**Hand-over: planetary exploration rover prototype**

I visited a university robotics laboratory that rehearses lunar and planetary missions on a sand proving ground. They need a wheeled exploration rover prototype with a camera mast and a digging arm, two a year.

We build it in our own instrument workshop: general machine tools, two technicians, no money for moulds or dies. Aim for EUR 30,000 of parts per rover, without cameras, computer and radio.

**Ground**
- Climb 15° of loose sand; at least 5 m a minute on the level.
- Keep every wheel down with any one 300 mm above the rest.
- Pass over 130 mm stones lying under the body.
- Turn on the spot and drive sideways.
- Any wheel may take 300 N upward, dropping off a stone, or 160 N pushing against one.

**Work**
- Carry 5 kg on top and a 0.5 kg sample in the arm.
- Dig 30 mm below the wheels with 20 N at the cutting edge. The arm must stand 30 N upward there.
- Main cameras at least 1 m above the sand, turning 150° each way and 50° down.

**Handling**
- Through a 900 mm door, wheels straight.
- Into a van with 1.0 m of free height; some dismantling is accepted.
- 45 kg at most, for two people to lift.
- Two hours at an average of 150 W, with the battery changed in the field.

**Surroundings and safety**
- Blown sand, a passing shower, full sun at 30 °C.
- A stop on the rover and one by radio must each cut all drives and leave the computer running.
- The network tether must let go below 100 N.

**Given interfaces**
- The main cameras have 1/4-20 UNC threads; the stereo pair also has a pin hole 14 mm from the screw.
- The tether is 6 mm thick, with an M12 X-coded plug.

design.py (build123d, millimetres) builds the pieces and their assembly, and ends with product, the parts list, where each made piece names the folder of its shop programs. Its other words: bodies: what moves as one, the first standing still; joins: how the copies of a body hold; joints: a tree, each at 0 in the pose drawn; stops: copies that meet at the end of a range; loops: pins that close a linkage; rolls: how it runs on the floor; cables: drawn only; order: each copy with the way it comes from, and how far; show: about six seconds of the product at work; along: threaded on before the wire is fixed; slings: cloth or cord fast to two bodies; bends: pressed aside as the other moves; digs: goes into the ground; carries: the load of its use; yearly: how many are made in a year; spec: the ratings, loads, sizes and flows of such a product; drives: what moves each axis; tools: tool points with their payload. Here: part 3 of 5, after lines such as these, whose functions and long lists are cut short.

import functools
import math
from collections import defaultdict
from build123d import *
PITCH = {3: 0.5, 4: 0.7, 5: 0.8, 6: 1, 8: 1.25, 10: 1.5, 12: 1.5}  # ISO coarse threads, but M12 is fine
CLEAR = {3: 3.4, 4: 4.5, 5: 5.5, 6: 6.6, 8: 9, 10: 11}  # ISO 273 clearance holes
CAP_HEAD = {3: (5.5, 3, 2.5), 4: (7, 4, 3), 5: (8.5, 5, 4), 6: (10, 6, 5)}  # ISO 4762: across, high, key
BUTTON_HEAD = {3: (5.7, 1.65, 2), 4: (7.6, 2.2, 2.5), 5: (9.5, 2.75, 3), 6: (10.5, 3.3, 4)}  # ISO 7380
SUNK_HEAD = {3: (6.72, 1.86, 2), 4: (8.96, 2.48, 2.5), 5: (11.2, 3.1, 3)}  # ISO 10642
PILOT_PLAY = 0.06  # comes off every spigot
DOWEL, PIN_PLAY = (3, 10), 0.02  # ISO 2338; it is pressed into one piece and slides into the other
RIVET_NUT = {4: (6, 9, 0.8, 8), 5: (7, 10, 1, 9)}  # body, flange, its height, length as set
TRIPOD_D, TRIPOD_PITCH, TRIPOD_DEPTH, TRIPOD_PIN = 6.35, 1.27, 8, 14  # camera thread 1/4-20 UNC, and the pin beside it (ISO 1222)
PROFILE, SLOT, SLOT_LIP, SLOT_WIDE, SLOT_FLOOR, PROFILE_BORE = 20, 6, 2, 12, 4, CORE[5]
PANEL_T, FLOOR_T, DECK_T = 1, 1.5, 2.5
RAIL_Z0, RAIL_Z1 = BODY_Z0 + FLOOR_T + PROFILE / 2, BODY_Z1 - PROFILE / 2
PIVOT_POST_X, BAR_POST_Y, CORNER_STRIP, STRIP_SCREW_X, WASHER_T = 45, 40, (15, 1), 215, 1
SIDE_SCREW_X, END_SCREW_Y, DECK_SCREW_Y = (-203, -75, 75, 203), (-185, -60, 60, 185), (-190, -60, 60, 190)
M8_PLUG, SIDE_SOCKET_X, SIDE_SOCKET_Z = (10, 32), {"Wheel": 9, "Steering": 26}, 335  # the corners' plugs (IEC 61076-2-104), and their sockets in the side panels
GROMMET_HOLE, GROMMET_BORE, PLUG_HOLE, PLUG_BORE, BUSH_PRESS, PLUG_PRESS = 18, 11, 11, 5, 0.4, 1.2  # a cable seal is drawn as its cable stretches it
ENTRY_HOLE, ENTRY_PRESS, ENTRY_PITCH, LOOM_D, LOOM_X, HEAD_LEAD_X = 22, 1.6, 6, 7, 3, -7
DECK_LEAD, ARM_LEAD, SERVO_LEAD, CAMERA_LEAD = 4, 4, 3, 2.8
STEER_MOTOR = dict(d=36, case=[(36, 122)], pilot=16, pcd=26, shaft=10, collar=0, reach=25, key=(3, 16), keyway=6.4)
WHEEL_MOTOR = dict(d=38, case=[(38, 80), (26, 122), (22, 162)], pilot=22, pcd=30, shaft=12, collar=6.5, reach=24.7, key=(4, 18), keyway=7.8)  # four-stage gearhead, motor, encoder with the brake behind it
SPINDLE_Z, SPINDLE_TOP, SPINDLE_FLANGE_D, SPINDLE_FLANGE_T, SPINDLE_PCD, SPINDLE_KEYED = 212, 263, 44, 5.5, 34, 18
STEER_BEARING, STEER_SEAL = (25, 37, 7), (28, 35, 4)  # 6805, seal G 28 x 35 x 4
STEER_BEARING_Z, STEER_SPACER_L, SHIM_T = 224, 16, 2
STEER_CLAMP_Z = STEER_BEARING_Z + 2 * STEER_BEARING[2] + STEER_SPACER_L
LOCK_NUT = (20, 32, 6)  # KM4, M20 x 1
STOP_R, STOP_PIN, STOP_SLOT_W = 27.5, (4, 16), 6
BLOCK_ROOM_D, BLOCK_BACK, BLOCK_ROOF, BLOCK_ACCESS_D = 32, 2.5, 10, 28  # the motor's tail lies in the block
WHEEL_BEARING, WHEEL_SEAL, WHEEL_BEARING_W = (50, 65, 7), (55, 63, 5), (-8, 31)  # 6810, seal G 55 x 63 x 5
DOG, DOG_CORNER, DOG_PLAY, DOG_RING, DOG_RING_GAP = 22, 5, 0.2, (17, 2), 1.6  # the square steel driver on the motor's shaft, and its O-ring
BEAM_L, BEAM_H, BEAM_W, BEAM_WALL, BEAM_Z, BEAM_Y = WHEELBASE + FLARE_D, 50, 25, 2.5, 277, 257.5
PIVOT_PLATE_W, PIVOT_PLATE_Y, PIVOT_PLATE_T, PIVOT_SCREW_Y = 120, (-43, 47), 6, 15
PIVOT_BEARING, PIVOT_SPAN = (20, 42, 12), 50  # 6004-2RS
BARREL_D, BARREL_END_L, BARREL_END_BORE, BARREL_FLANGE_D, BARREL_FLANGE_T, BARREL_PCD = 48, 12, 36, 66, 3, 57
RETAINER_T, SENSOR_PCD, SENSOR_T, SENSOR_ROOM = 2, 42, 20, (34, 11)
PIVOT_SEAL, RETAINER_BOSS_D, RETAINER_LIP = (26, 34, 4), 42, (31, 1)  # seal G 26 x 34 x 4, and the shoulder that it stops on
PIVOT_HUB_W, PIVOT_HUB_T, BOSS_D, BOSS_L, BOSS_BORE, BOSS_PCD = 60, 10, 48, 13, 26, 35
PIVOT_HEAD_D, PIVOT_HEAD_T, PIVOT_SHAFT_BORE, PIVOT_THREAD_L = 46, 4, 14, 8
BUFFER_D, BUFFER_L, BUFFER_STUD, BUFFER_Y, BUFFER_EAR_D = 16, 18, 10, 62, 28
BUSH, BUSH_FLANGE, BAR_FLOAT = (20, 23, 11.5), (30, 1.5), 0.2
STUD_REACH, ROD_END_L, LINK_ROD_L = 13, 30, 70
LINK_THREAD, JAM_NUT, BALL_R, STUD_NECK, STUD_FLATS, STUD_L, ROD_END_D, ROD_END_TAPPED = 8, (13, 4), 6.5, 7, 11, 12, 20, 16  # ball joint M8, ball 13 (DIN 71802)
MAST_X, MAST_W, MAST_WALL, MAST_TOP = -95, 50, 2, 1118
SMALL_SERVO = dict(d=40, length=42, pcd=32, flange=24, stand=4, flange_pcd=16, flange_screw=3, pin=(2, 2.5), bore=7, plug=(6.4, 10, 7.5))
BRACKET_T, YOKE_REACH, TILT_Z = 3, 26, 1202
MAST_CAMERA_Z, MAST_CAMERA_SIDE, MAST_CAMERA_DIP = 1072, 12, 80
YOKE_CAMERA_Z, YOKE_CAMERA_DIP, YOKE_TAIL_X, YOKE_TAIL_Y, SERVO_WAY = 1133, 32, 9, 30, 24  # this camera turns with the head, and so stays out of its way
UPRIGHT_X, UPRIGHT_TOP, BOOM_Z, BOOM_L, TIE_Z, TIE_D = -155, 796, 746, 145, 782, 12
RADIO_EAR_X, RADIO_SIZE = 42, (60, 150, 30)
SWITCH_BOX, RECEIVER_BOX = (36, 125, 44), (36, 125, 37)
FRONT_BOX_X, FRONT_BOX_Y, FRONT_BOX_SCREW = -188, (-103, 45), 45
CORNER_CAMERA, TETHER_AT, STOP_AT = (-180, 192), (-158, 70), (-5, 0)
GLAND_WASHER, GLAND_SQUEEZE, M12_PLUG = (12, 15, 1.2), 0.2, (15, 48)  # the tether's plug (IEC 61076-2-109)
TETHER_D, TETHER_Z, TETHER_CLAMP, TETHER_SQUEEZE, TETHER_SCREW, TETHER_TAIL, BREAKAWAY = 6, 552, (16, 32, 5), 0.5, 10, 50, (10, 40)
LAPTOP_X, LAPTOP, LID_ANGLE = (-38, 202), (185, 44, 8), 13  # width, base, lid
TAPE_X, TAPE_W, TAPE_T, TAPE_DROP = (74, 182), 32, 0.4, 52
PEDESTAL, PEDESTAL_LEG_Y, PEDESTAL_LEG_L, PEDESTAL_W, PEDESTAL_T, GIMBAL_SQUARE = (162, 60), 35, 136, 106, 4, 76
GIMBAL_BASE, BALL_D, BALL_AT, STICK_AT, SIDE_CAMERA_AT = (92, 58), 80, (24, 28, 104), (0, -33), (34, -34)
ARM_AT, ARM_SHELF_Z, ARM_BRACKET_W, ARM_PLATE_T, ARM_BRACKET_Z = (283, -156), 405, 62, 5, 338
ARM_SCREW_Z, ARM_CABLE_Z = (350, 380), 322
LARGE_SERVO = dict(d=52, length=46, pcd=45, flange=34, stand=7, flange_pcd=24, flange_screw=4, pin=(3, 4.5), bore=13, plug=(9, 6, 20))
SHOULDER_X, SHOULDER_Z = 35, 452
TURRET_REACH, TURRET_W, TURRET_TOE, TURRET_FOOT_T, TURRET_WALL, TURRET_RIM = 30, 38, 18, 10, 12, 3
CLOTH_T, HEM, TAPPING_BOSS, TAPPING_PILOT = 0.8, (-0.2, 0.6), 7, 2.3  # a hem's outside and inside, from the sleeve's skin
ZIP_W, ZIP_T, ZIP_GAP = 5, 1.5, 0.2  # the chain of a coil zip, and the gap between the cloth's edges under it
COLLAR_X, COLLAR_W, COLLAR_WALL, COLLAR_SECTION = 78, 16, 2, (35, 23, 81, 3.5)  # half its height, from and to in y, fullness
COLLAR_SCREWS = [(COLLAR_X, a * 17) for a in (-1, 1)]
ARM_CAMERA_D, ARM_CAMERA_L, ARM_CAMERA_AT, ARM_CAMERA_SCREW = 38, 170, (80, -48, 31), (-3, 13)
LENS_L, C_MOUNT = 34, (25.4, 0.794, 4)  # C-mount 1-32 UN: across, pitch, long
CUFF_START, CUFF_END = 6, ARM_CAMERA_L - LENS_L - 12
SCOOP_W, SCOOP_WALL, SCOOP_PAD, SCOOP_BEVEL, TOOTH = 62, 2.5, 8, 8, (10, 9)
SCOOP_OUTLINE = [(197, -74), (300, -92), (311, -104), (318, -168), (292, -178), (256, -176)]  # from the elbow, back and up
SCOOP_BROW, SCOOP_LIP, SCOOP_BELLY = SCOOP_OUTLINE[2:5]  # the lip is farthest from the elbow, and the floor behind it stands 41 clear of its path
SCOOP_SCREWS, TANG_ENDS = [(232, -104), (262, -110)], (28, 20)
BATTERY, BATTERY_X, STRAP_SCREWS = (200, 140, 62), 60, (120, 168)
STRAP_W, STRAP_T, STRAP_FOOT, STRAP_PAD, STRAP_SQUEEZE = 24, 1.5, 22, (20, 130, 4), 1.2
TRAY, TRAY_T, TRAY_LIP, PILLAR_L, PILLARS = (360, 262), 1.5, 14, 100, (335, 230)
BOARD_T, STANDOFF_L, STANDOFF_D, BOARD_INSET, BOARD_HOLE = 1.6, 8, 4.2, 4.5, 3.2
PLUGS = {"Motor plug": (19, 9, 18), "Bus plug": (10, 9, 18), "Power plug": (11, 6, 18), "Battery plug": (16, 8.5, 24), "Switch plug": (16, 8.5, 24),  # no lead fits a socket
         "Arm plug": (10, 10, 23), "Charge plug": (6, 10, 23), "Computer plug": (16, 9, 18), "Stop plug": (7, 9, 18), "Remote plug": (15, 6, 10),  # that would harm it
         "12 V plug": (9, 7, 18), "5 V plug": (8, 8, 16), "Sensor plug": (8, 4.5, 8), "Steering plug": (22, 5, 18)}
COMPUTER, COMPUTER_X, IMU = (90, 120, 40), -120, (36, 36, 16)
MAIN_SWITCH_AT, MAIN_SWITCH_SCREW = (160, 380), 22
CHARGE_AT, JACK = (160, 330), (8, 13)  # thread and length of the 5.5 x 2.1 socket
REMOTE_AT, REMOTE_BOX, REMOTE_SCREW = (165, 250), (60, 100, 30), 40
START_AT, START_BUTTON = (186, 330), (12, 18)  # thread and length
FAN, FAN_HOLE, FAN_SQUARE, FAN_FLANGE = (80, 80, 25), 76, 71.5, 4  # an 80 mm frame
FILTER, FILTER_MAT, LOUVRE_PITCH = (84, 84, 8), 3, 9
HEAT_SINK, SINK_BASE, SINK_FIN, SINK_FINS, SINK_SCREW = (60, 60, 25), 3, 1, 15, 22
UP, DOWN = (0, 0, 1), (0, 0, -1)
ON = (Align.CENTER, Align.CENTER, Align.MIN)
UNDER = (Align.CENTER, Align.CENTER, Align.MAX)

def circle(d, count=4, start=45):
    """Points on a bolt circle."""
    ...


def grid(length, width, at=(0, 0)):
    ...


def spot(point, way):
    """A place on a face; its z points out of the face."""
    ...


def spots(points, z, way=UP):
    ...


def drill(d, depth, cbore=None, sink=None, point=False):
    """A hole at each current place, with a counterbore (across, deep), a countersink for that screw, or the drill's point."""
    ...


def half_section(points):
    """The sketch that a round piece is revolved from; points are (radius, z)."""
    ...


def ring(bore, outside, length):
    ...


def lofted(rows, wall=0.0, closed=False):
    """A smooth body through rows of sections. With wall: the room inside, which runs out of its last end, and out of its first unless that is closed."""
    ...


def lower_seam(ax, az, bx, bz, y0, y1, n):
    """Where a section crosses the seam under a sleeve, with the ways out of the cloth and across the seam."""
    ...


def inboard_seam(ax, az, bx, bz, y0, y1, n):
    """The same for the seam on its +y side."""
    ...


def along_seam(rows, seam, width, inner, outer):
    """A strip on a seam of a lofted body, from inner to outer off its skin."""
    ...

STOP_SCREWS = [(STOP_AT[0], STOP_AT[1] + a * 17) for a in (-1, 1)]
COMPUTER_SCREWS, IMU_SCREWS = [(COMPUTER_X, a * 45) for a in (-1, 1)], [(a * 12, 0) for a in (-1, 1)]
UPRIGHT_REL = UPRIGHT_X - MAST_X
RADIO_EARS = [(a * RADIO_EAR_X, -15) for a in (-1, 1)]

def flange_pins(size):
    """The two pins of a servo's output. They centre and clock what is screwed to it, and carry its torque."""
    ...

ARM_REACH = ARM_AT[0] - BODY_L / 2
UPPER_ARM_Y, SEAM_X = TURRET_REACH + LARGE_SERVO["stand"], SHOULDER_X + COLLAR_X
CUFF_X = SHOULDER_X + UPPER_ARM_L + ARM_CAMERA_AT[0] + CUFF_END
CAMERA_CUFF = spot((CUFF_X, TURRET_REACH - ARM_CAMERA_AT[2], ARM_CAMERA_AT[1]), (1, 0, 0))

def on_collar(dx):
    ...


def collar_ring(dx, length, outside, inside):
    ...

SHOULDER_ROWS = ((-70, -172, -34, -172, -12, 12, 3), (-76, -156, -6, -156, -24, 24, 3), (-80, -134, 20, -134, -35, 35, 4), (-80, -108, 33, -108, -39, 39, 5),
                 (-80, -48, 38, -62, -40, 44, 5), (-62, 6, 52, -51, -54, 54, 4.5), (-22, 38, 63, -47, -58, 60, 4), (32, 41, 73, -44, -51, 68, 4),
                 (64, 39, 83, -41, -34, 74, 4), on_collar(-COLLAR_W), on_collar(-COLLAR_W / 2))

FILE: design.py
ELBOW_ROWS = (on_collar(COLLAR_W / 2), (146, 37, 144, -37, 16, 113, 3.5), (190, 39, 172, -40, 4, 118, 4), (227, 21, 186, -44, 0, 106, 3.5), (258, -2, 215, -62, -13, 66, 3),
              (292, -22, 250, -88, -25, 50, 3), (328, -49, 288, -111, -16, 48, 3), (344, -70, 312, -127, -6, 48, 3), (360, -82, 335, -139, 3, 48, 3), (373, -88, 358, -142, 8, 45, 3),
              (CUFF_X, -92, CUFF_X, -124, 28, 37, 5))


def make_sleeve_collar():
    with BuildPart() as part:
        add(collar_ring(-COLLAR_W / 2, COLLAR_W, 0, HEM[1] + COLLAR_WALL))
        with Locations(*[spot((SHOULDER_X + x, UPPER_ARM_Y + ARM_PLATE_T, z), (0, -1, 0)) for x, z in COLLAR_SCREWS]):
            Cylinder(TAPPING_BOSS / 2, COLLAR_SECTION[2] - UPPER_ARM_Y, align=UNDER)
            drill(TAPPING_PILOT, 13)
            Cylinder(TAPPING_BOSS / 2, UPPER_ARM_Y, align=ON, mode=Mode.SUBTRACT)  # for the driver
        add(collar_ring(-COLLAR_W, 2 * COLLAR_W, -COLLAR_W, HEM[1] + 0.05), mode=Mode.SUBTRACT)
    return part.part


def zip_opening(rows, seam, side):
    """It follows a sleeve's seam, and runs on through the hem on that side of the collar."""
    at, out, across = seam(*on_collar(side * COLLAR_W / 4))
    with BuildPart() as part:
        add(along_seam(rows, seam, ZIP_GAP, -ZIP_W, ZIP_W))
        with Locations(Plane(origin=at - out * HEM[0], x_dir=(1, 0, 0), z_dir=out)):
            Box(COLLAR_W / 2, ZIP_GAP, 2 * ZIP_W)
    return part.part


def shoulder_form(wall=0.0):
    return split(lofted(SHOULDER_ROWS, wall, closed=True), Plane.YZ.offset(wall - ARM_REACH), mode=Mode.PRIVATE)


def panel_openings():
    """Where the shoulder sleeve is cut out for the arm's bracket with the cable entry, and for a panel screw."""
    with BuildSketch(Plane.YZ.offset(-ARM_REACH)) as sketch:
        with Locations((0, ARM_SHELF_Z + 1 - SHOULDER_Z)):
            Rectangle(ARM_BRACKET_W + 1, ARM_SHELF_Z - ARM_BRACKET_Z + 2, align=(Align.CENTER, Align.MAX))
            Rectangle(ENTRY_HOLE + 8, ARM_SHELF_Z - ARM_CABLE_Z + 16, align=(Align.CENTER, Align.MAX))
        with Locations((END_SCREW_Y[0] - ARM_AT[1], RAIL_Z1 - SHOULDER_Z)):
            Circle(BUTTON_HEAD[4][0] / 2 + 0.7)
    return sketch.sketch


def make_shoulder_sleeve():
    """Its back lies on the rear panel, and is slit from the bracket's opening down to the zip."""
    with BuildPart() as part:
        add(shoulder_form())
        add(shoulder_form(CLOTH_T), mode=Mode.SUBTRACT)
        add(collar_ring(-COLLAR_W / 2, COLLAR_W / 2, *HEM))
        extrude(panel_openings(), 2 * CLOTH_T, both=True, mode=Mode.SUBTRACT)
        add(zip_opening(SHOULDER_ROWS, lower_seam, -1), mode=Mode.SUBTRACT)
        with Locations((SHOULDER_ROWS[0][2], 0, ARM_CABLE_Z - SHOULDER_Z)):
            Box(ARM_REACH, ZIP_GAP / 2, ARM_REACH, align=(Align.MAX, Align.CENTER, Align.MAX), mode=Mode.SUBTRACT)
    return part.part


def elbow_form(wall=0.0):
    with BuildPart() as part:
        add(lofted(ELBOW_ROWS, wall))
        with Locations(CAMERA_CUFF * Pos(0, 0, wall)):
            Cylinder(ARM_CAMERA_D / 2 + CLOTH_T - wall, CUFF_END - CUFF_START + 2 * wall, align=UNDER)
    return part.part


def make_elbow_sleeve():
    """One cuff runs out along the camera, and the other closes round the scoop's tang."""
    with BuildPart() as part:
        add(elbow_form())
        add(elbow_form(CLOTH_T), mode=Mode.SUBTRACT)
        add(collar_ring(0, COLLAR_W / 2, *HEM))
        add(zip_opening(ELBOW_ROWS, inboard_seam, 1), mode=Mode.SUBTRACT)
    return part.part


INSERT = (4, 6)  # brass heat-set insert M4 x 6, in a hole of 5


def make_scoop():
    """Drawn back and up from the elbow. It is a loader's bucket: the teeth lead as the elbow lifts it, and it carries with its mouth up."""
    lip, floor = Vector(SCOOP_LIP), (Vector(SCOOP_LIP) - Vector(SCOOP_BELLY)).normalized()
    edge = Plane(origin=lip, x_dir=floor, z_dir=UP)  # x runs out over the lip, y into the bucket
    with BuildPart() as part:
        with BuildSketch():
            Polygon(*SCOOP_OUTLINE, align=None)
        extrude(amount=SCOOP_W, dir=UP)
        mouth = part.faces().sort_by_distance((lip + Vector(SCOOP_BROW)) / 2 + Vector(0, 0, SCOOP_W / 2))[0]
        offset(amount=-SCOOP_WALL, openings=mouth, kind=Kind.INTERSECTION)
        with BuildSketch(edge.offset(SCOOP_WALL)):  # the bevel of the cutting edge
            Polygon((1, 0.5), (1, SCOOP_WALL), (-SCOOP_BEVEL, SCOOP_WALL), align=None)
        extrude(amount=SCOOP_W - 2 * SCOOP_WALL, dir=UP, mode=Mode.SUBTRACT)
        with BuildSketch(Plane(origin=lip, x_dir=floor, z_dir=-edge.y_dir)):  # gaps between the teeth
            with Locations(*[(0, SCOOP_W * k / 4) for k in (1, 2, 3)]):
                Polygon((1, -TOOTH[0] / 2), (1, TOOTH[0] / 2), (-TOOTH[1], 0), align=None)
        extrude(amount=2 * SCOOP_WALL, both=True, mode=Mode.SUBTRACT)
        with Locations(*spots(SCOOP_SCREWS, 0)):
            Cylinder(6, SCOOP_PAD, align=ON)
            Cylinder((INSERT[0] + 1) / 2, SCOOP_PAD, align=ON, mode=Mode.SUBTRACT)
    return part.part


# ======================================================================== Bought parts, to their catalogue sizes
def female(d, points, z, depth, pitch=None):
    return [{"male": False, "d": d, "pitch": pitch or PITCH[d], "from": [x, y, z], "to": [x, y, z + depth]} for x, y in points]


def male(d, z0, z1, pitch=None):
    return [{"male": True, "d": d, "pitch": pitch or PITCH[d], "from": [0, 0, z0], "to": [0, 0, z1]}]


def headed(d, length, head, key, top, socket):
    """A screw from its head's section (radius, z), with a hexagon socket."""
    with BuildPart() as part:
        revolve(half_section([(0, -length), (0.39 * d, -length), (d / 2, -length + 0.11 * d), *head, (0, top)]), Axis.Z)
        with BuildSketch(Plane.XY.offset(top)):
            RegularPolygon(key / 2, 6, major_radius=False)
        extrude(amount=-socket, mode=Mode.SUBTRACT)
    return part.part


def make_cap_screw(d, length):
    across, high, key = CAP_HEAD[d]
    return headed(d, length, [(d / 2, 0), (across / 2, 0), (across / 2, 0.9 * high), (0.45 * across, high)], key, high, 0.55 * high)


def make_button_screw(d, length):
    across, high, key = BUTTON_HEAD[d]
    return headed(d, length, [(d / 2, 0), (across / 2, 0), (across / 2, 0.15 * high), (0.45 * across, 0.4 * high), (0.62 * key, high)], key, high, 0.6 * high)


def make_sunk_screw(d, length):
    across, high, key = SUNK_HEAD[d]
    return headed(d, length, [(d / 2, -high), (across / 2, 0)], key, 0, 0.7 * high)


def make_tripod_screw(length):
    return headed(TRIPOD_D, length, [(TRIPOD_D / 2, 0), (5.5, 0), (5.5, 0.6), (4.9, 1.5), (2.6, 3.3)], 3.97, 3.3, 2)


def make_tapping_screw():
    return headed(2.9, 13, [(1.45, 0), (2.75, 0), (2.75, 1.4), (1.8, 2.4)], 1.5, 2.4, 1.2)


def hex_nut(d, flats, high, collar=0):
    with BuildPart() as part:
        with BuildSketch():
            RegularPolygon(flats / 2, 6, major_radius=False)
        extrude(amount=high)
        if collar:
            with Locations((0, 0, high)):
                Cone(0.47 * flats, 0.4 * flats, collar, align=ON)
        Cylinder(d / 2, high + collar, align=ON, mode=Mode.SUBTRACT)
    return part.part


def rod(d, length, align=ON):
    with BuildPart() as part:
        Cylinder(d / 2, length, align=align)
        chamfer(part.edges().filter_by(GeomType.CIRCLE), d / 10)
    return part.part


def plain(section):
    """A round bought part from its section (diameter, z)."""
    with BuildPart() as part:
        revolve(half_section([(d / 2, z) for d, z in section]), Axis.Z)
    return part.part


def make_slot_nut(d):
    """The origin is on the profile's face, over the slot."""
    with BuildPart() as part:
        with BuildSketch(Plane.YZ):
            half = [(SLOT / 2 - 0.1, -0.6), (SLOT / 2 - 0.1, -SLOT_LIP), (5, -SLOT_LIP), (5, -3.5), (3.4, -5.2)]
            Polygon(*half, *[(-y, z) for y, z in half[::-1]], align=None)
        extrude(amount=5, both=True)
        drill(d, 6)
        with Locations((3.8, 0, SLOT_FLOOR + 1 - PROFILE / 2)):  # its sprung ball bears on the slot's floor, so it stays where it is slid
            Sphere(1)
    return part.part


def make_rivet_nut(d):
    body, flange, high, length = RIVET_NUT[d]
    return plain([(d, high), (flange, high), (flange, 0), (body + 0.1, 0), (body + 0.1, -MAST_WALL), (body, -MAST_WALL - 1), (body, -length), (d, -length)])


def make_cable_bush(hole, wall):
    return plain([(hole - 1.6, 1), (hole + 2.4, 1), (hole + 2.4, 0), (hole + BUSH_PRESS, 0), (hole + BUSH_PRESS, -wall), (hole - 1.6, -wall)])


def make_lock_nut():
    bore, outside, high = LOCK_NUT
    with BuildPart() as part:
        revolve(half_section([(bore / 2, 0), (13, 0), (outside / 2, 1.7), (outside / 2, high), (bore / 2, high)]), Axis.Z)
        with PolarLocations(outside / 2, 4):
            Box(4, 4, 2 * high, mode=Mode.SUBTRACT)
    return part.part


def bearing_rings(bore, outside, width):
    split, c = bore + (outside - bore) * 0.32, 0.3
    return (plain([(bore + 2 * c, 0), (split, 0), (split, width), (bore + 2 * c, width), (bore, width - c), (bore, c)]),
            plain([(split + 0.4, 0), (outside - 2 * c, 0), (outside, c), (outside, width - c), (outside - 2 * c, width), (split + 0.4, width)]))


def make_seal(shaft, outside, width):
    return plain([(shaft, 0.6), (shaft + 1.5, 0), (outside - 0.6, 0), (outside, 0.3), (outside, width), (outside - 2, width), (outside - 2, 1.5), (shaft + 2, 1.5), (shaft, 2.6)])


def make_gearmotor(size):
    """Gearhead, motor and encoder, as one unit; the mounting face is z = 0."""
    with BuildPart() as part:
        for d, length in size["case"]:
            Cylinder(d / 2, length, align=UNDER)
            chamfer(part.edges().group_by(Axis.Z)[0], 0.5)
        chamfer(part.edges().group_by(Axis.Z)[-1], 0.5)
        Cylinder((size["pilot"] - PILOT_PLAY) / 2, 2, align=ON)
        with Locations((0, 0, 2)):
            drill(size["shaft"] + 4 * bool(size["collar"]) + 0.1, 10)
        with Locations((0, 0, -8)):  # room of the planet carrier
            Cylinder(9.05, 3.2, align=ON, mode=Mode.SUBTRACT)
        with Locations(*spots(circle(size["pcd"]), 0)):
            drill(3, 8)
    return part.part


def make_gearmotor_shaft(size):
    key_w, key_l = size["key"]
    with BuildPart() as part:
        with Locations((0, 0, -7.9)):
            Cylinder(size["shaft"] / 2 - 0.015, size["reach"] + 7.9, align=ON)
            Cylinder(9, 3, align=ON)
            if size["collar"]:
                Cylinder(size["shaft"] / 2 + 2, size["collar"] + 7.9, align=ON)
        chamfer(part.edges().group_by(Axis.Z)[-1], 0.5)
        with Locations((0, 0, size["collar"] or size["reach"] - 1 - key_l)):
            Box(size["keyway"] - 0.25, key_w - 0.03, key_l, align=(Align.MIN, Align.CENTER, Align.MIN))
        with Locations((0, 0, size["reach"])):
            drill(5, 11)
    return part.part


def make_servo(size):
    """The front face is z = 0; the shaft is hollow. In the back are two keyed sockets, drawn with their plugs: power and CAN come in at one and go on from the other."""
    plug_d, plug_l, plug_x = size["plug"]
    with BuildPart() as part:
        Cylinder(size["d"] / 2, size["length"], align=UNDER)
        chamfer(part.edges().filter_by(GeomType.CIRCLE), 0.6)
        drill(size["bore"], size["length"], cbore=(size["flange"] + 0.1, 8))
        with Locations(*spots(circle(size["pcd"]), 0), *spots(circle(size["pcd"]), -size["length"], DOWN)):
            drill(3, 7)
        with Locations(*spots([(a * plug_x, 0) for a in (-1, 1)], -size["length"], DOWN)):
            Cylinder(plug_d / 2, plug_l, align=ON)
    return part.part


def make_servo_output(size):
    with BuildPart() as part:
        with Locations((0, 0, size["stand"])):
            Cylinder(size["flange"] / 2, size["stand"] + 7.9, align=UNDER)
            drill(size["bore"], size["stand"] + 8)
        with Locations(*spots(circle(size["flange_pcd"]), size["stand"])):
            drill(size["flange_screw"], 8)
        with Locations(*spots(flange_pins(size), size["stand"])):
            Cylinder(size["pin"][0] / 2, size["pin"][1], align=ON)
        chamfer(part.edges().group_by(Axis.Z)[-1], 0.3)
    return part.part


def servo_threads(size):
    return female(3, circle(size["pcd"]), 0, -7) + female(3, circle(size["pcd"]), -size["length"], 7)


def output_threads(size):
    return female(size["flange_screw"], circle(size["flange_pcd"]), size["stand"], -8)


def make_rod_end():
    """The ball's centre is the origin; the shank points to -y, the mouth to -z."""
    with BuildPart() as part:
        revolve(half_section([(0, -3.5), (7, -3.5), (ROD_END_D / 2, -1), (ROD_END_D / 2, 5.5), (7, 9), (0, 9)]), Axis.Z)
        with Locations(spot((0, -ROD_END_L, 0), (0, -1, 0))):
            Cylinder(JAM_NUT[0] / 2, ROD_END_L - 7, align=UNDER)
            drill(LINK_THREAD, ROD_END_TAPPED)
        Sphere(BALL_R + 0.05, mode=Mode.SUBTRACT)
    return part.part


def make_ball_stud():
    with BuildPart() as part:
        Sphere(BALL_R)
        Cylinder(STUD_NECK / 2, STUD_REACH, align=UNDER)
        with BuildSketch(Plane.XY.offset(-STUD_REACH)):
            RegularPolygon(STUD_FLATS / 2, 6, major_radius=False)
        extrude(amount=4)
        with Locations((0, 0, -STUD_REACH)):
            Cylinder(LINK_THREAD / 2, STUD_L, align=UNDER)
    return part.part


def make_bush():
    (shaft, outside, length), (flange, rim) = BUSH, BUSH_FLANGE
    return plain([(shaft + 0.04, rim), (flange, rim), (flange, 0), (outside, 0), (outside, rim - length), (shaft + 0.04, rim - length)])


def make_buffer():
    return plain([(0, -PIVOT_PLATE_T), (BUFFER_STUD, -PIVOT_PLATE_T), (BUFFER_STUD, 0), (BUFFER_D, 0), (BUFFER_D, BUFFER_L), (0, BUFFER_L)])

def make_angle_sensor():
    """It lies against the barrel at z = 0, and reaches to -z."""
    with BuildPart() as part:
        Cylinder(BARREL_D / 2, SENSOR_T, align=UNDER)
        drill(PIVOT_SHAFT_BORE + 0.2, SENSOR_ROOM[1] + 4, cbore=SENSOR_ROOM)
        with Locations(*spots(circle(SENSOR_PCD, 2, 0), 0)):
            drill(CLEAR[3], SENSOR_T)
    return part.part


def make_sensor_magnet():
    return rod(PIVOT_SHAFT_BORE - PILOT_PLAY, 18)


def make_grommet(wall):
    return plain([(GROMMET_BORE, 2), (GROMMET_HOLE + 3, 2), (GROMMET_HOLE + 5, 0), (GROMMET_HOLE, 0), (GROMMET_HOLE, -wall), (GROMMET_HOLE + 1.4, -wall),
                  (GROMMET_HOLE - 1, -wall - 2), (GROMMET_BORE, -wall - 2)])


def make_cable_seal():
    return plain([(PLUG_BORE, 2), (PLUG_HOLE + 1, 2), (PLUG_HOLE + 2.4, 0), (PLUG_HOLE + PLUG_PRESS, 0), (PLUG_HOLE + PLUG_PRESS, -7), (PLUG_HOLE - 0.5, -8), (PLUG_BORE, -8)])


def make_block_plug():
    rib = BLOCK_ACCESS_D + 2 * BUSH_PRESS
    return plain([(0, 1), (rib + 3, 1), (rib + 3, 0), (rib, 0), (rib, -7), (rib - 1, -8), (rib - 3, -8), (rib - 3, -0.5), (0, -0.5)])


def make_blanking_plug():
    return plain([(0, 3), (PLUG_HOLE - 2, 3), (PLUG_HOLE + 3, 1), (PLUG_HOLE + 3, 0), (PLUG_HOLE, 0), (PLUG_HOLE, -BEAM_WALL), (PLUG_HOLE + 1.2, -BEAM_WALL),
                  (PLUG_HOLE - 1, -BEAM_WALL - 2), (0, -BEAM_WALL - 2)])


def make_cable_entry(wall, leads):
    """A split rubber insert that closes round its leads: (diameter, x, y)."""
    with BuildPart() as part:
        add(plain([(0, 2), (ENTRY_HOLE + 3, 2), (ENTRY_HOLE + 5, 0), (ENTRY_HOLE + ENTRY_PRESS, 0), (ENTRY_HOLE + ENTRY_PRESS, -wall), (ENTRY_HOLE + 2.6, -wall),
                   (ENTRY_HOLE - 1, -wall - 2), (0, -wall - 2)]))
        for d, x, y in leads:
            with Locations((x, y, 2)):
                drill(d, wall + 4)
    return part.part


def make_corner_connector():
    """A panel socket on z = 0, with its plug screwed in."""
    across, long = M8_PLUG
    return plain([(0, -9), (JACK[0], -9), (JACK[0], 0), (13, 0), (13, 2.5), (across, 2.5), (across, long - 8), (7, long), (0, long)])


def make_o_ring(bore, cord):
    with BuildPart() as part:
        Torus((bore + cord) / 2, cord / 2)
    return part.part


def make_battery():
    with BuildPart() as part:
        add(housing(BATTERY))
        with BuildSketch(Plane.XY.offset(20)):  # the loop by which it is pulled out
            with Locations((BATTERY[0] / 2, -20)):
                RectangleRounded(56, 70, 12)
                RectangleRounded(53, 67, 10.5, mode=Mode.SUBTRACT)
        extrude(amount=20)
    return part.part


def make_tether_socket():
    """A panel socket on z = 0, with its plug screwed in."""
    across, long = M12_PLUG
    return plain([(0, -10), (12, -10), (12, 0), (across + 2, 0), (across + 2, 3), (across, 3), (across, long - 12), (TETHER_D + 3, long), (0, long)])


TETHER_SCREWS = [(0, a * TETHER_SCREW) for a in (-1, 1)]


def make_tether_clamp():
    """One of its two jaws. The cable runs along x, and the jaws' faces stand a little apart, so that the screws squeeze it."""
    with BuildPart() as part:
        with Locations((0, 0, TETHER_SQUEEZE / 2)):
            add(housing(TETHER_CLAMP, corner=2))
        Cylinder(TETHER_D / 2, TETHER_CLAMP[0], rotation=(0, 90, 0), mode=Mode.SUBTRACT)
        with Locations(*spots(TETHER_SCREWS, 0, DOWN)):
            drill(CLEAR[4], 2 * TETHER_CLAMP[2])
    return part.part


def make_tether_coupling():
    """With the length of its tail that lies in the clamp, whose middle is z = 0."""
    (across, long), back = BREAKAWAY, -TETHER_CLAMP[0] / 2 - 2
    return plain([(0, back), (TETHER_D, back), (TETHER_D, TETHER_TAIL), (across, TETHER_TAIL + 8), (across, TETHER_TAIL + long - 8), (TETHER_D, TETHER_TAIL + long), (0, TETHER_TAIL + long)])


def housing(size, holes=(), corner=3):
    """The case of a bought unit, standing on z = 0; holes: (diameter, points) in its underside."""
    with BuildPart() as part:
        Box(*size, align=ON)
        fillet(part.edges().filter_by(Axis.Z), corner)
        chamfer(part.faces().sort_by(Axis.Z)[-1].edges(), min(1.5, corner / 2))
        for d, points in holes:
            with Locations(*spots(points, 0, DOWN)):
                drill(d, TRIPOD_DEPTH)
    return part.part


def make_plug(size):
    """A vertical socket with its keyed, latched plug in it."""
    with BuildPart() as part:
        Box(size[0], size[1], size[2] / 2, align=ON)
        Box(size[0] - 1.6, size[1] - 1.6, size[2], align=ON)
        with Locations((0, size[1] / 2, size[2] / 2 - 3)):
            Box(3, 2.6, size[2] / 2, align=ON)
    return part.part


def make_fan():
    """Its frame, hub and struts; it blows along +z. The blades are left out"""
    with BuildPart() as part:
        with BuildSketch(Plane.XY, Plane.XY.offset(FAN[2] - FAN_FLANGE)):
            RectangleRounded(*FAN[:2], 4)
        extrude(amount=FAN_FLANGE)
        Cylinder(FAN_HOLE / 2 + 1.5, FAN[2], align=ON)
        Cylinder(FAN_HOLE / 2, FAN[2], align=ON, mode=Mode.SUBTRACT)
        with Locations((0, 0, FAN[2])):
            Cylinder(16, FAN[2] - 2, align=UNDER)
            with PolarLocations(0, 2, angular_range=180):
                Box(FAN_HOLE + 1, 3, 3, align=UNDER)
            with Locations(*grid(FAN_SQUARE, FAN_SQUARE)):
                drill(CLEAR[4], FAN[2])
    return part.part


def make_air_filter():
    """A louvred cover on z = 0. The mat in its recess is left out"""
    with BuildPart() as part:
        add(housing(FILTER, corner=4))
        Cylinder(FAN_HOLE / 2, FILTER_MAT, align=ON, mode=Mode.SUBTRACT)
        with BuildSketch():
            with GridLocations(1, LOUVRE_PITCH, 1, FAN_HOLE // LOUVRE_PITCH):
                Rectangle(FAN_HOLE, LOUVRE_PITCH - 3)
            Circle(FAN_HOLE / 2 - 1, mode=Mode.INTERSECT)
        extrude(amount=2 * FILTER[2], dir=(0, -1, 2), mode=Mode.SUBTRACT)  # the slots fall outward, and shed the rain
        with Locations(*spots(grid(FAN_SQUARE, FAN_SQUARE), FILTER[2])):
            drill(CLEAR[4], FILTER[2])
    return part.part


SINK_SCREWS = [(0, a * SINK_SCREW) for a in (-1, 1)]


def make_heat_sink():
    """Its base is on z = 0; the fins run along x."""
    length, width, high = HEAT_SINK
    with BuildPart() as part:
        Box(length, width, SINK_BASE, align=ON)
        with GridLocations(1, (width - SINK_FIN) / (SINK_FINS - 1), 1, SINK_FINS):
            Box(length, SINK_FIN, high, align=ON)
        with Locations(*spots(SINK_SCREWS, high)):
            drill(CLEAR[4], high, cbore=(11, high - SINK_BASE))
    return part.part


def make_start_button():
    d, length = START_BUTTON
    return plain([(0, -length), (d - 2, -length), (d - 2, -10), (d, -10), (d, 0), (d + 5, 0), (d + 4, 2), (d - 2, 2), (d - 2, 4), (0, 4)])


def make_main_switch():
    """Behind the panel, whose inner face is z = 0."""
    with BuildPart() as part:
        Box(2 * MAIN_SWITCH_SCREW + 12, 36, 34, align=UNDER)
        Cylinder(12.5, 8, align=ON)
        Box(8, 24, 22, align=ON)
        with Locations(*spots([(a * MAIN_SWITCH_SCREW, 0) for a in (-1, 1)], 0)):
            drill(4, TRIPOD_DEPTH)
    return part.part


STOP_BOX = (48, 48, 48)


def make_stop_button():
    return plain([(0, 0), (24, 0), (24, 6), (16, 6), (16, 12), (30, 13), (30, 19), (22, 24), (0, 25)])


def make_laptop():
    length, (width, base, lid) = LAPTOP_X[1] - LAPTOP_X[0], LAPTOP
    with BuildPart() as part:
        with Locations((length / 2, 0, 0)):
            Box(length, width, base, align=ON)
        fillet(part.edges().filter_by(Axis.Z), 6)
        with Locations(Pos(6, 0, base - 3) * Rot(0, -LID_ANGLE, 0)):
            Box(length, width, lid, align=(Align.MIN, Align.CENTER, Align.MIN))
    return part.part


def make_tape(drop):
    """Over the laptop's base, from its near side to the deck."""
    half, high, t = LAPTOP[0] / 2, LAPTOP[1], TAPE_T
    with BuildPart() as part:
        with BuildSketch(Plane.YZ):
            Polygon((-half, -drop), (-half, high), (half, high), (half, 0), (half + 12, 0), (half + 12, t), (half + t, t), (half + t, high + t), (-half - t, high + t), (-half - t, -drop), align=None)
        extrude(amount=TAPE_W / 2, both=True)
    return part.part


def make_box_camera(size, lens):
    """Its tripod face is z = 0; lens: (across, long, way)."""
    with BuildPart() as part:
        add(housing(size, [(TRIPOD_D, [(0, 0)])] + [(DOWEL[0] + PIN_PLAY, [(0, -TRIPOD_PIN)])] * (size == STEREO_CAMERA), 4))
        across, long, way = lens
        reach = abs(Vector(way).dot(Vector(size))) / 2
        with Locations(spot(Vector(0, 0, size[2] / 2) + Vector(way) * (reach + long), way)):
            Cylinder(across / 2, long + 1, align=UNDER)
            drill(across - 5, 2)
    return part.part


def make_bullet_camera():
    """Its tripod foot is on z = 0; it looks along +x."""
    with BuildPart() as part:
        Box(20, 14, 8, align=ON)
        with Locations(spot((50, 0, 16), (1, 0, 0))):
            Cylinder(14, 30, align=UNDER)
            Cylinder(12, 72, align=UNDER)
            drill(22, 4)
        with Locations(spot((0, 0, 0), DOWN)):
            drill(TRIPOD_D, TRIPOD_DEPTH)
    return part.part


def make_antenna():
    """Its tripod foot is on z = 0; it stands along +y."""
    with BuildPart() as part:
        with Locations(spot((0, -11, 19), (0, 1, 0))):
            Cylinder(18, 22, align=ON)
            with Locations((0, 0, 22)):
                Cone(17, 12, 42, align=ON)
        Box(18, 20, 10, align=ON)
        with Locations(spot((0, 0, 0), DOWN)):
            drill(TRIPOD_D, TRIPOD_DEPTH)
    return part.part


def make_small_camera(dip, side, hinge):
    """A small camera on a swivel at one side of its ear; it looks out along +z, and down by dip. hinge: where its back is, up and out."""
    with BuildPart() as part:
        with Locations((side * 14, 0, 0)):
            Box(42, 14, 2, align=ON)
        with Locations((side * 22, hinge[0] - 10, 0)):
            Box(16, 14, 14, align=ON)
        with Locations(Pos(side * 22, *hinge) * Rot(dip, 0, 0) * Pos(0, 0, 46)):
            Cylinder(13, 46, align=UNDER)
            drill(20, 3)
        with Locations((0, 0, 2)):
            drill(CLEAR[4], 2)
    return part.part


def make_depth_camera():
    """Hangs by its ear under z = 0, and looks along -x."""
    with BuildPart() as part:
        with Locations((-14, 0, 0)):
            Box(44, 18, 3, align=UNDER)
        with Locations((-26, 0, 0)):
            Box(14, 18, 12, align=UNDER)
        with BuildSketch(Plane.YZ.offset(-40)):
            with Locations((0, -22)):
                SlotOverall(90, 25)
        extrude(amount=25)
        with Locations(*[spot((-40, y, -22), (-1, 0, 0)) for y in (-28, 0, 28)]):
            drill(10, 1)
        drill(CLEAR[5], 3)
    return part.part


def make_boom_cap():
    with BuildPart() as part:
        Box(2 * PROFILE, PROFILE, 10, align=ON)
        fillet(part.edges().filter_by(Axis.Z), 2)
        with Locations((-PROFILE / 2, 0, 0), (PROFILE / 2, 0, 0)):
            Cylinder(PROFILE_BORE / 2 + 0.04, 8, align=UNDER)
    return part.part


def make_radio():
    """Stands on its ear bar, clear of the bolt heads; y is up, from the splice."""
    with BuildPart() as part:
        with BuildSketch(Plane.XY.offset(5)):
            with Locations((0, 10 - RADIO_SIZE[1] / 2)):
                RectangleRounded(*RADIO_SIZE[:2], 24)
        extrude(amount=RADIO_SIZE[2])
        fillet(part.faces().sort_by(Axis.Z)[-1].edges(), 12)
        with Locations((0, RADIO_EARS[0][1], 0)):
            Box(2 * RADIO_EAR_X + 14, 16, 5, align=ON)
        with Locations(*spots(RADIO_EARS, 5)):
            drill(CLEAR[4], 5)
    return part.part


def make_gimbal_base():
    width, high = GIMBAL_BASE
    x, y, z = BALL_AT
    with BuildPart() as part:
        add(housing((width, width, high - 18), corner=8))
        Box(width - 6, width - 6, high, align=ON)
        with Locations(*spots(grid(GIMBAL_SQUARE, GIMBAL_SQUARE), 0, DOWN)):
            drill(4, TRIPOD_DEPTH)
        with Locations((x, y, high)):
            Cylinder(17, z - BALL_D / 2 + 8, align=ON)
        with BuildPart(mode=Mode.PRIVATE) as cage:  # the yoke: three bands round the ball
            with Locations((x, y, high + z)):
                for turn in ((0, 0, 0), (90, 0, 0), (0, 90, 0)):
                    Cylinder(BALL_D / 2 + 3, 14, rotation=turn)
        add(cage.part)
        with Locations((x, y, high + z)):
            Sphere(BALL_D / 2 + 0.03, mode=Mode.SUBTRACT)
        with Locations(*spots([STICK_AT, SIDE_CAMERA_AT], high)):
            drill(TRIPOD_D, TRIPOD_DEPTH)
    return part.part


def make_gimbal_ball():
    with BuildPart() as part:
        Sphere(BALL_D / 2)
    return part.part


def make_stick_camera():
    with BuildPart() as part:
        add(housing((22, 18, 182), corner=5))
        Cylinder(TRIPOD_D / 2, 6, align=UNDER)
    return part.part


def make_side_camera():
    with BuildPart() as part:
        Cylinder(6, 22, align=ON)
        Cylinder(TRIPOD_D / 2, 6, align=UNDER)
        with Locations((16, 0, 16)):
            Box(44, 12, 6, align=ON)
        with Locations((34, 0, 18)):
            Box(18, 22, 42, align=ON)
    return part.part


def make_arm_camera():
    """Its foot is on z = 0; it looks along +x."""
    with BuildPart() as part:
        with Locations(spot((0, 0, ARM_CAMERA_AT[2]), (1, 0, 0))):
            Cylinder(ARM_CAMERA_D / 2, ARM_CAMERA_L - LENS_L, align=ON)
            with Locations((0, 0, ARM_CAMERA_L - LENS_L)):
                drill(C_MOUNT[0], C_MOUNT[2] + 1)
        with Locations((sum(ARM_CAMERA_SCREW) / 2, 0, 0)):
            Box(26, 12, ARM_CAMERA_AT[2] - ARM_CAMERA_D / 2 + 4, align=ON)
        with Locations(*spots([(x, 0) for x in ARM_CAMERA_SCREW], 0, DOWN)):
            drill(4, TRIPOD_DEPTH)
    return part.part


def make_cuff_tape():
    """Half of it lies on the cuff, and half on the camera."""
    inside = [(ARM_CAMERA_D + 2 * CLOTH_T, -TAPE_W / 4), (ARM_CAMERA_D + 2 * CLOTH_T, 0), (ARM_CAMERA_D, 2 * CLOTH_T), (ARM_CAMERA_D, TAPE_W / 4)]
    return plain(inside + [(d + 2 * TAPE_T, z) for d, z in inside[::-1]])


def make_arm_lens():
    return plain([(0, -C_MOUNT[2]), (C_MOUNT[0], -C_MOUNT[2]), (C_MOUNT[0], 0), (36, 0), (36, 6), (44, 6), (44, 16), (41, 16), (41, 20), (44, 20),
                  (44, LENS_L + 4), (36, LENS_L + 4), (34, LENS_L), (0, LENS_L)])


# ======================================================================== The list of pieces
BRIGHT, BLACK, WHITE, DARK = "anodised aluminium", "#1e1f22 paint", "#e8eaee paint", "#3c3d42 paint"
BLACK_PLASTIC, WHITE_PLASTIC, RUBBER, STEEL = "#1c1c1e plastic", "#eceef2 plastic", "black rubber", "stainless steel"
MACHINED, SHEET, EXTRUDED, STAINLESS = "aluminium 6061-T6", "aluminium 5052-H32", "aluminium 6063-T6", "stainless steel 303"

pieces = {}
for material, finish, names in [
    (EXTRUDED, "aluminium", "Side rail, Cross rail, Frame post, Left beam, Right beam, Lower mast, Upper mast, Upright, Boom, Cable post, Rear post, Pedestal leg, Splice sleeve, Corner strip"),
    (SHEET, BLACK, "Side panel, Front panel, Rear panel, Hatch, Floor, Camera stalk, Pan yoke, Tilt arm"),
    (SHEET, DARK, "Deck"),
    (SHEET, "aluminium", "Tray, Battery strap, Cable hood"),
    ("stainless spring steel 301", STEEL, "Tread clip"),
    (SHEET, WHITE, "Arm bracket, Bracket gusset"),
    (MACHINED, BRIGHT, "Column base, Column spacer, Spindle spacer, Column tube, Column cap, Column bracket, Steering arm, Leg, Leg block, Axle, Axle spacer, Motor plate, Hub, "
                       "Crush sleeve, Pivot plate, Pivot barrel, Pivot spacer, Shaft spacer, Nut spacer, Pivot retainer, Link lug, Differential bar, Mast foot, Mast cheek, Pan stem, Pan plate, "
                       "Camera bar, Post foot, Pedestal plate"),
    ("aluminium 7075-T6", BRIGHT, "Spider, Rim, Bar pin"),
    (MACHINED, "dark grey anodised aluminium", "Hub cap, Pivot hub, Bar block"),
    (MACHINED, WHITE, "Turret, Upper arm, Forearm"),
    ("aluminium 7075-T6", "grey anodised aluminium", "Spindle, Pivot shaft"),
    (STAINLESS, STEEL, "Wheel driver"),
    ("rubber CR", "#2e2f33 rubber", "Tread, Tread liner"),
    ("PA12", WHITE_PLASTIC, "Sleeve collar"),
    ("PA12", BLACK_PLASTIC, "Scoop, Battery runner"),
    ("foam", RUBBER, "Hatch gasket"),
    ("fabric", "#eceef2 fabric", "Shoulder sleeve, Elbow sleeve"),
    ("FR4", "green plastic", "Driver board, Power board"),
]:
    for name in names.split(", "):
        pieces[name] = {"folder": name.lower().replace(" ", "_"), "material": material, "finish": finish}
pieces["Spindle"]["threads"] = male(LOCK_NUT[0], SPINDLE_TOP - SPINDLE_Z, STEER_CLAMP_Z + 1.5 - SPINDLE_Z, 1)
pieces["Pivot shaft"]["threads"] = male(LOCK_NUT[0], 0, PIVOT_THREAD_L, 1)
makers = {name: globals()["make_" + piece["folder"]] for name, piece in pieces.items()}


def buy(name, bought, maker, finish=None, material=None, grams=None, threads=None):
    pieces[name] = {k: v for k, v in dict(bought=bought, finish=finish, material=material, grams=grams, threads=threads).items() if v}
    makers[name] = maker


SCREWS = {"Cap screw": ("ISO4762", make_cap_screw, STEEL, "M3x10 M4x10 M4x16 M4x20 M4x25 M5x10 M5x25"),
          "Button screw": ("ISO7380", make_button_screw, STEEL, "M3x4 M3x6 M3x8 M3x10 M3x25 M4x6 M4x8 M4x10 M4x14 M4x16 M5x8 M5x12 M5x14 M5x16 M6x65"),
          "Black screw": ("ISO7380", make_button_screw, "blackened steel", "M5x8 M5x35"),
          "Sunk screw": ("ISO10642", make_sunk_screw, STEEL, "M3x10 M4x10 M5x16")}
for kind, (standard, maker, finish, sizes) in SCREWS.items():
    for size in sizes.split():
        buy(f"{kind} {size}", f"{standard} {size}", functools.partial(maker, *map(int, size[1:].split("x"))), finish)
buy("Tie screw", "ISO4762 M5x45", lambda: make_cap_screw(5, 45), STEEL)
buy("Tapping screw", "TAPPING 2.9x13", make_tapping_screw, STEEL)
buy("Tripod screw", "button screw 1/4-20 UNC x 3/8", lambda: make_tripod_screw(9.5), "blackened steel", "steel", 3, male(TRIPOD_D, 0, -9.5, TRIPOD_PITCH))
buy("Long tripod screw", "button screw 1/4-20 UNC x 1/2", lambda: make_tripod_screw(12.7), "blackened steel", "steel", 4, male(TRIPOD_D, 0, -12.7, TRIPOD_PITCH))
for d in (4, 5):
    buy(f"Slot nut M{d}", f"slot nut M{d} with spring ball, for slot 6", functools.partial(make_slot_nut, d), STEEL, "stainless steel", 2, female(d, [(0, 0)], -0.6, -4.6))
    buy(f"Rivet nut M{d}", f"blind rivet nut M{d}, flat head", functools.partial(make_rivet_nut, d), STEEL, "stainless steel", 1.5,
        female(d, [(0, 0)], RIVET_NUT[d][2], -RIVET_NUT[d][2] - RIVET_NUT[d][3]))
for hole, wall in ((SMALL_SERVO["bore"], BRACKET_T), (LARGE_SERVO["bore"] + 1, ARM_PLATE_T), (LARGE_SERVO["bore"] + 1, TURRET_FOOT_T)):
    buy(f"Cable bush {hole}x{wall}", f"slit rubber cable bush for a hole of {hole} in {wall} mm", functools.partial(make_cable_bush, hole, wall), RUBBER, "rubber EPDM")
LOOM = [(CAMERA_LEAD, *p) for p in circle(LOOM_D, 6, 90)]
ENTRIES = {"Double entry": (DECK_T, [(DECK_LEAD, *p) for p in circle(ENTRY_PITCH, 2, 0)]), "Triple entry": (DECK_T, [(DECK_LEAD, *p) for p in circle(ENTRY_PITCH + 1, 3, -90)]),
           "Mast floor entry": (DECK_T, [(d, x + LOOM_X, y) for d, x, y in LOOM] + [(SERVO_LEAD, HEAD_LEAD_X, 0)]), "Mast wall entry": (MAST_WALL, LOOM),
           "Arm entry": (PANEL_T, [(ARM_LEAD, -ENTRY_PITCH / 2, 0), (SERVO_LEAD, ENTRY_PITCH / 2, 0)])}
for name, (wall, leads) in ENTRIES.items():
    buy(name, f"split sealing grommet for {len(leads)} cables, hole {ENTRY_HOLE} in {wall} mm, IP54", functools.partial(make_cable_entry, wall, leads), RUBBER, "rubber EPDM", 2)
buy("Washer M5", "ISO7089 M5", lambda: plain(ring(5.3, 10, WASHER_T)), STEEL)
buy("Nut M4", "ISO10511 M4", lambda: hex_nut(4, 7, 3.2, 1.8), STEEL)
buy("Battery pad", "self-adhesive EPDM sponge strip 20 x 4", lambda: housing(STRAP_PAD, corner=1), RUBBER, "foam", 2)
buy("Splice nut", "ISO7040 M6", lambda: hex_nut(6, 10, 5.2, 1.8), STEEL)
buy("Jam nut", f"ISO4035 M{LINK_THREAD}", lambda: hex_nut(LINK_THREAD, *JAM_NUT), STEEL)
buy("Gland nut", "gland lock nut M12 x 1.5", lambda: hex_nut(12, 17, 3), "brass", "brass", 3, female(12, [(0, 0)], 0, 3))
buy("Gland washer", "sealing washer for a gland M12, 1.2 thick", lambda: plain(ring(*GLAND_WASHER)), RUBBER, "rubber EPDM", 0.1)
buy("Tether socket", "M12 X-coded panel socket with lead, and plug, IP67", make_tether_socket, BLACK_PLASTIC, "PA6", 25, male(12, 0, -10))
buy("Tether clamp", f"jaw of a cable clamp (strain relief) for a cable of {TETHER_D}, ribbed, 300 N", make_tether_clamp, BLACK_PLASTIC, "PA6-GF30", 3)
buy("Tether coupling", "break-away Ethernet coupling on an aramid-reinforced tail, parts at 80 N, IP67", make_tether_coupling, BLACK_PLASTIC, "TPU", 15)
buy("Link rod", f"ROD M{LINK_THREAD}x{LINK_ROD_L}", lambda: rod(LINK_THREAD, LINK_ROD_L, UNDER), STEEL)
buy("Stop dowel", "hardened dowel ISO 8734 {} x {}".format(*STOP_PIN), lambda: rod(*STOP_PIN), "steel", "bearing steel 100Cr6", 1.6)
buy("Dowel", "ISO2338 {}x{}".format(*DOWEL), lambda: rod(*DOWEL), STEEL)
buy("Driver ring", "ORING {}x{}".format(*DOG_RING), lambda: make_o_ring(*DOG_RING), RUBBER)
buy("Standoff", f"STANDOFF M3x{STANDOFF_L}", lambda: plain(ring(3, STANDOFF_D, STANDOFF_L)))
buy("Insert", "INSERT M{}x{}".format(*INSERT), lambda: plain([(d, -z) for d, z in ring(INSERT[0], INSERT[0] + 1, INSERT[1])]))
buy("Lock nut", "bearing nut KM4 M20 x 1", make_lock_nut, "steel", "steel", 19, female(LOCK_NUT[0], [(0, 0)], 0, LOCK_NUT[2], 1))
buy("Shim", "support washer DIN 988 S 20 x 28 x 2", lambda: plain(ring(20.1, 28, SHIM_T)), "steel", "steel", 5)
buy("End washer", "washer DIN 9021 M5", lambda: plain(ring(5.3, 15, 1.2)), "blackened steel", "steel", 1.5)
buy("Pin washer", "mudguard washer 5.3 x 30 x 1.5", lambda: plain(ring(5.3, 30, 1.5)), STEEL, "stainless steel", 8)
buy("Tie spacer", "spacer 12 x 5.3 x 24", lambda: plain(ring(5.3, TIE_D, -UPRIGHT_REL - (MAST_W + PROFILE) / 2 - RIVET_NUT[5][2])), BRIGHT, "aluminium", 6)
buy("Pillar", f"hexagon pillar M4 x {PILLAR_L}", lambda: hex_nut(4, 8, PILLAR_L), BRIGHT, "aluminium", 11, female(4, [(0, 0)], 0, 10) + female(4, [(0, 0)], PILLAR_L, -10))
for use, bought, size, grams in (("Steering", "BEARING 6805", STEER_BEARING, None), ("Pivot", "sealed ball bearing 6004-2RS 20 x 42 x 12", PIVOT_BEARING, 34.5),
                                 ("Wheel", "sealed ball bearing 6810-2RS 50 x 65 x 7", WHEEL_BEARING, 26)):
    for k, part in enumerate(("inner", "outer")):
        buy(f"{use} bearing {part} ring", bought, lambda size=size, k=k: bearing_rings(*size)[k], "steel", grams and "bearing steel 100Cr6", grams)
buy("Steering seal", "shaft seal G 28 x 35 x 4, NBR", lambda: make_seal(*STEER_SEAL), RUBBER, "rubber NBR", 3)
buy("Pivot seal", "shaft seal G 26 x 34 x 4, NBR", lambda: make_seal(BOSS_BORE - PILOT_PLAY, *PIVOT_SEAL[1:]), RUBBER, "rubber NBR", 3)
buy("Wheel seal", "shaft seal G 55 x 63 x 5, NBR", lambda: make_seal(*WHEEL_SEAL), RUBBER, "rubber NBR", 6)
for use, size, grams, bought in (
        ("Wheel", WHEEL_MOTOR, (540, 27), "geared DC motor 24 V 23 W, 26 x 42, with incremental encoder and power-off brake 24 V 2 W, 0.05 N m; four-stage all-steel planetary gearhead 38 x 80, 480:1, 18 N m continuous, 29 N m peak; lead with M8 plug"),
        ("Steering", STEER_MOTOR, (400, 19), "geared DC motor 24 V 12 W with built-on multi-turn absolute encoder, 3.3 V SSI; heavy-duty planetary gearhead 36 mm, 516:1, "
                                             "8 N m continuous, 12 N m peak; lead with M8 plug")):
    buy(f"{use} gearmotor", bought, functools.partial(make_gearmotor, size), "steel", "steel", grams[0], female(3, circle(size["pcd"]), 0, -8))
    buy(f"{use} gearmotor shaft", bought, functools.partial(make_gearmotor_shaft, size), "steel", "steel", grams[1], female(5, [(0, 0)], size["reach"], -11))
for use, contacts in (("Wheel", "pins"), ("Steering", "sleeves")):  # neither plug fits the other's socket
    buy(f"{use} connector", f"M8 panel socket with {contacts} and lead, and plug, 8 pole, 30 V 1.5 A, IP67", make_corner_connector, BLACK_PLASTIC, "PA6", 9, male(JACK[0], 0, -9, 1))
for use, size, bought, grams in (("Head", SMALL_SERVO, "strain wave servo actuator 40 mm, 24 V 15 W, 100:1, absolute encoder, CAN, two push-pull plugs 2 A", 170),
                                 ("Arm", LARGE_SERVO, "strain wave servo actuator 52 mm, 24 V 25 W, 100:1, holding brake, absolute encoder, CAN, two push-pull plugs 7 A", 290)):
    buy(f"{use} servo", bought, functools.partial(make_servo, size), BRIGHT if use == "Head" else BLACK, "aluminium", grams, servo_threads(size))
    buy(f"{use} servo output", bought, functools.partial(make_servo_output, size), "steel", "steel", grams // 6, output_threads(size))
BALL_JOINT = "sealed ball joint with hardened stud M8, class 10.9, 20 deg"
buy("Rod end", BALL_JOINT, make_rod_end, "zinc steel", "steel", 27,
    [{"male": False, "d": LINK_THREAD, "pitch": PITCH[LINK_THREAD], "from": [0, -ROD_END_L, 0], "to": [0, ROD_END_TAPPED - ROD_END_L, 0]}])
buy("Ball stud", BALL_JOINT, make_ball_stud, "steel", "alloy steel 42CrMo4", 18, male(LINK_THREAD, -STUD_REACH, -STUD_REACH - STUD_L))
buy("Bar bush", "flanged polymer bush 20 x 23 x 11.5", make_bush, "#c9b98a plastic", "acetal (POM)", 2)
buy("Buffer", "steel stop pin 16 x 18 with urethane jacket, stud M10", make_buffer, BLACK_PLASTIC, "steel", 23, male(BUFFER_STUD, 0, -PIVOT_PLATE_T))
buy("Angle sensor", "magnetic angle sensor 48 mm, 3.3 V, with magnet carrier", make_angle_sensor, BLACK_PLASTIC, "PBT-GF30", 32)
buy("Sensor magnet", "magnetic angle sensor 48 mm, 3.3 V, with magnet carrier", make_sensor_magnet, "steel", "aluminium", 8)
buy("Grommet", "slit rubber grommet 11 x 18 x 2.5", lambda: make_grommet(BEAM_WALL), RUBBER, "rubber EPDM", 1.5)
buy("Cable seal", "slit push-in sealing grommet for a cable of 5, hole 11", make_cable_seal, RUBBER, "rubber EPDM", 0.5)
buy("Block plug", f"push-in sealing plug for a hole of {BLOCK_ACCESS_D}", make_block_plug, RUBBER, "rubber EPDM", 2.5)
buy("Blanking plug", "blind rubber grommet for a hole of 11 in 2.5 mm", make_blanking_plug, RUBBER, "rubber EPDM", 0.8)
for name, bought in {
        "Motor plug": "Micro-Fit 3.0 socket and plug, 10 way in two rows, 5 A", "Steering plug": "Micro-Fit 3.0 socket and plug, 6 way in one row, 5 A",
        "Bus plug": "Micro-Fit 3.0 socket and plug, 4 way, 5 A", "Computer plug": "Micro-Fit 3.0 socket and plug, 8 way, 5 A",
        "Stop plug": "Micro-Fit 3.0 socket and plug, 2 way, 5 A", "Arm plug": "Mini-Fit Jr socket and plug, 4 way, 9 A", "Charge plug": "Mini-Fit Jr socket and plug, 2 way, 9 A",
        "Power plug": "XT30 socket and plug, 15 A", "Battery plug": "XT60 socket with pins, and plug, 30 A", "Switch plug": "XT60 socket with sleeves, and plug, 30 A",
        "Remote plug": "JST XH socket and plug, 5 way, 3 A", "Sensor plug": "JST PH socket and plug, 3 way, 2 A", "5 V plug": "JST VH socket and plug, 2 way, 10 A",
        "12 V plug": "pluggable terminal 3.81 mm, 2 way, 8 A"}.items():
    buy(name, bought, functools.partial(make_plug, PLUGS[name]), "yellow plastic" if "XT" in bought else BLACK_PLASTIC, "PA6", 1 if "JST" in bought else 4)


def buy_box(name, bought, size, screws, grams, finish=BLACK_PLASTIC, corner=3):
    buy(name, bought, lambda: housing(size, [(4, screws)], corner), finish, "PC-ABS", grams, female(4, screws, 0, TRIPOD_DEPTH))


def buy_camera(name, bought, maker, grams, finish=BLACK):
    buy(name, bought, maker, finish, "aluminium", grams, female(TRIPOD_D, [(0, 0)], 0, TRIPOD_DEPTH, TRIPOD_PITCH))


buy("Battery", "lithium-ion battery 25.2 V 12 Ah, 30 A, with protection board that stops the charge at 45 C by its thermistor, XT60 lead and pull loop", make_battery, "#27466e plastic", "PC-ABS", 1700)
buy_box("Computer", "computer 9-36 V 25 W, cooled through its base plate, with CAN, USB, Ethernet and 24 V inputs", COMPUTER, [(0, y) for x, y in COMPUTER_SCREWS] + SINK_SCREWS, 400, DARK)
buy("Heat sink", "finned heat sink 60 x 60 x 25 with thermal pad, 1 K/W at 1 m/s", make_heat_sink, "black anodised aluminium", "aluminium", 80)
buy("Fan", "fan 80 x 80 x 25, 12 V 3 W, 70 m3/h, IP55", make_fan, BLACK_PLASTIC, "PBT-GF30", 75)
buy("Air filter", "louvred filter for an 80 mm fan, with mat G3 and gasket, IP54", make_air_filter, BLACK_PLASTIC, "ASA", 22)
buy_box("Remote receiver", "wireless stop receiver 100 x 60 x 30 with its hand transmitter, 12 V 1.5 W, stop and start relays 30 V 2 A, SMA antenna socket", REMOTE_BOX,
        [(0, a * REMOTE_SCREW) for a in (-1, 1)], 140)
buy("Start button", "sealed push button M12 x 1.5, normally open, 36 V 2 A, IP67", make_start_button, "#2f8a45 plastic", "PA6", 6, male(START_BUTTON[0], 0, -10))
buy_box("Inertial unit", "inertial measurement unit, USB 5 V", IMU, IMU_SCREWS, 25, "orange paint")
buy_box("Network switch", "Ethernet switch 5 port, 12 V 3 W, with one passive PoE output 12 V 12 W", SWITCH_BOX, [(0, a * FRONT_BOX_SCREW) for a in (-1, 1)], 160)
buy_box("Camera hub", "USB hub 10 port, 5 V", RECEIVER_BOX, [(0, a * FRONT_BOX_SCREW) for a in (-1, 1)], 130)
STOP_STATION = "emergency stop station, latching, normally closed, 24 V 3 A"
buy_box("Stop box", STOP_STATION, STOP_BOX, [(0, y - STOP_AT[1]) for x, y in STOP_SCREWS], 70)
buy("Stop button", STOP_STATION, make_stop_button, "#b01e28 plastic", "PA6", 15)
buy("Main switch", "battery isolator switch 48 V 50 A", make_main_switch, BLACK_PLASTIC, "PA6-GF30", 70, female(4, [(a * MAIN_SWITCH_SCREW, 0) for a in (-1, 1)], 0, -TRIPOD_DEPTH))
buy("Charge socket", "JACK 5.5x2.1", lambda: plain([(0, -JACK[1]), (6.5, -JACK[1]), (6.5, -8), (JACK[0], -8), (JACK[0], 0), (10, 0), (10, 2), (5.7, 2), (5.7, -7), (0, -7)]))
buy("Socket nut", "panel nut M8 x 1", lambda: hex_nut(JACK[0], 11, 2), "steel", "steel", 1, female(JACK[0], [(0, 0)], 0, 2, 1))
buy("Laptop", "rugged logging laptop 10 inch, own battery", make_laptop, BLACK_PLASTIC, "PC-ABS", 900)
buy("Short tape", "cloth tape 32 mm", lambda: make_tape(0), "#8fbf8a plastic", "fabric", 2)
buy("Long tape", "cloth tape 32 mm, long strip", lambda: make_tape(TAPE_DROP), "#8fbf8a plastic", "fabric", 2)
buy("Camera tape", "cloth tape 32 mm, half a strip", make_cuff_tape, "#8fbf8a plastic", "fabric", 1)
for name, rows, seam, length in (("Shoulder zip", SHOULDER_ROWS, lower_seam, 245), ("Elbow zip", ELBOW_ROWS, inboard_seam, 350)):
    buy(name, f"coated coil zip no. 3, open-ended, shortened to {length}", functools.partial(along_seam, rows, seam, ZIP_W, 0, ZIP_T), "#eceef2 fabric", "fabric", length // 60)
STEREO_CAMERA, BOX_CAMERA, CORNER_CAMERA_SIZE = (44, 44, 32), (46, 32, 32), (34, 44, 22)
buy_camera("Stereo camera", "machine vision camera with lens, USB 5 V 2 W", lambda: make_box_camera(STEREO_CAMERA, (32, 22, UP)), 95)
buy_camera("Thermal camera", "thermal camera, USB 5 V 1 W", lambda: make_box_camera(BOX_CAMERA, (24, 14, (1, 0, 0))), 60)
buy_camera("Corner camera", "hazard camera, USB 5 V 1 W", lambda: make_box_camera(CORNER_CAMERA_SIZE, (16, 8, (-1, 0, 0))), 45, BRIGHT)
buy_camera("Bullet camera", "bullet camera 28 mm, USB 5 V 1 W", make_bullet_camera, 50)

buy_camera("Antenna", "helix GNSS antenna with receiver, USB 5 V", make_antenna, 40, BLACK_PLASTIC)
buy("Mast camera", "small camera 26 mm on a swivel ear, USB 5 V 1 W", lambda: make_small_camera(MAST_CAMERA_DIP, -1, (6, 13)), BLACK, "aluminium", 35)
buy("Yoke camera", "small camera 26 mm on a swivel ear, left hand, USB 5 V 1 W", lambda: make_small_camera(YOKE_CAMERA_DIP, 1, (13, 9)), BLACK, "aluminium", 35)
buy("Depth camera", "depth camera 90 x 25 x 25 on an ear, USB 5 V 3 W", make_depth_camera, BRIGHT, "aluminium", 80)
buy("Boom cap", "end cap for profile 20 x 40", make_boom_cap, BLACK_PLASTIC, "PA6", 5)
buy("Radio", "outdoor wireless bridge, passive PoE 12 V 6 W", make_radio, WHITE_PLASTIC, "ASA", 150)
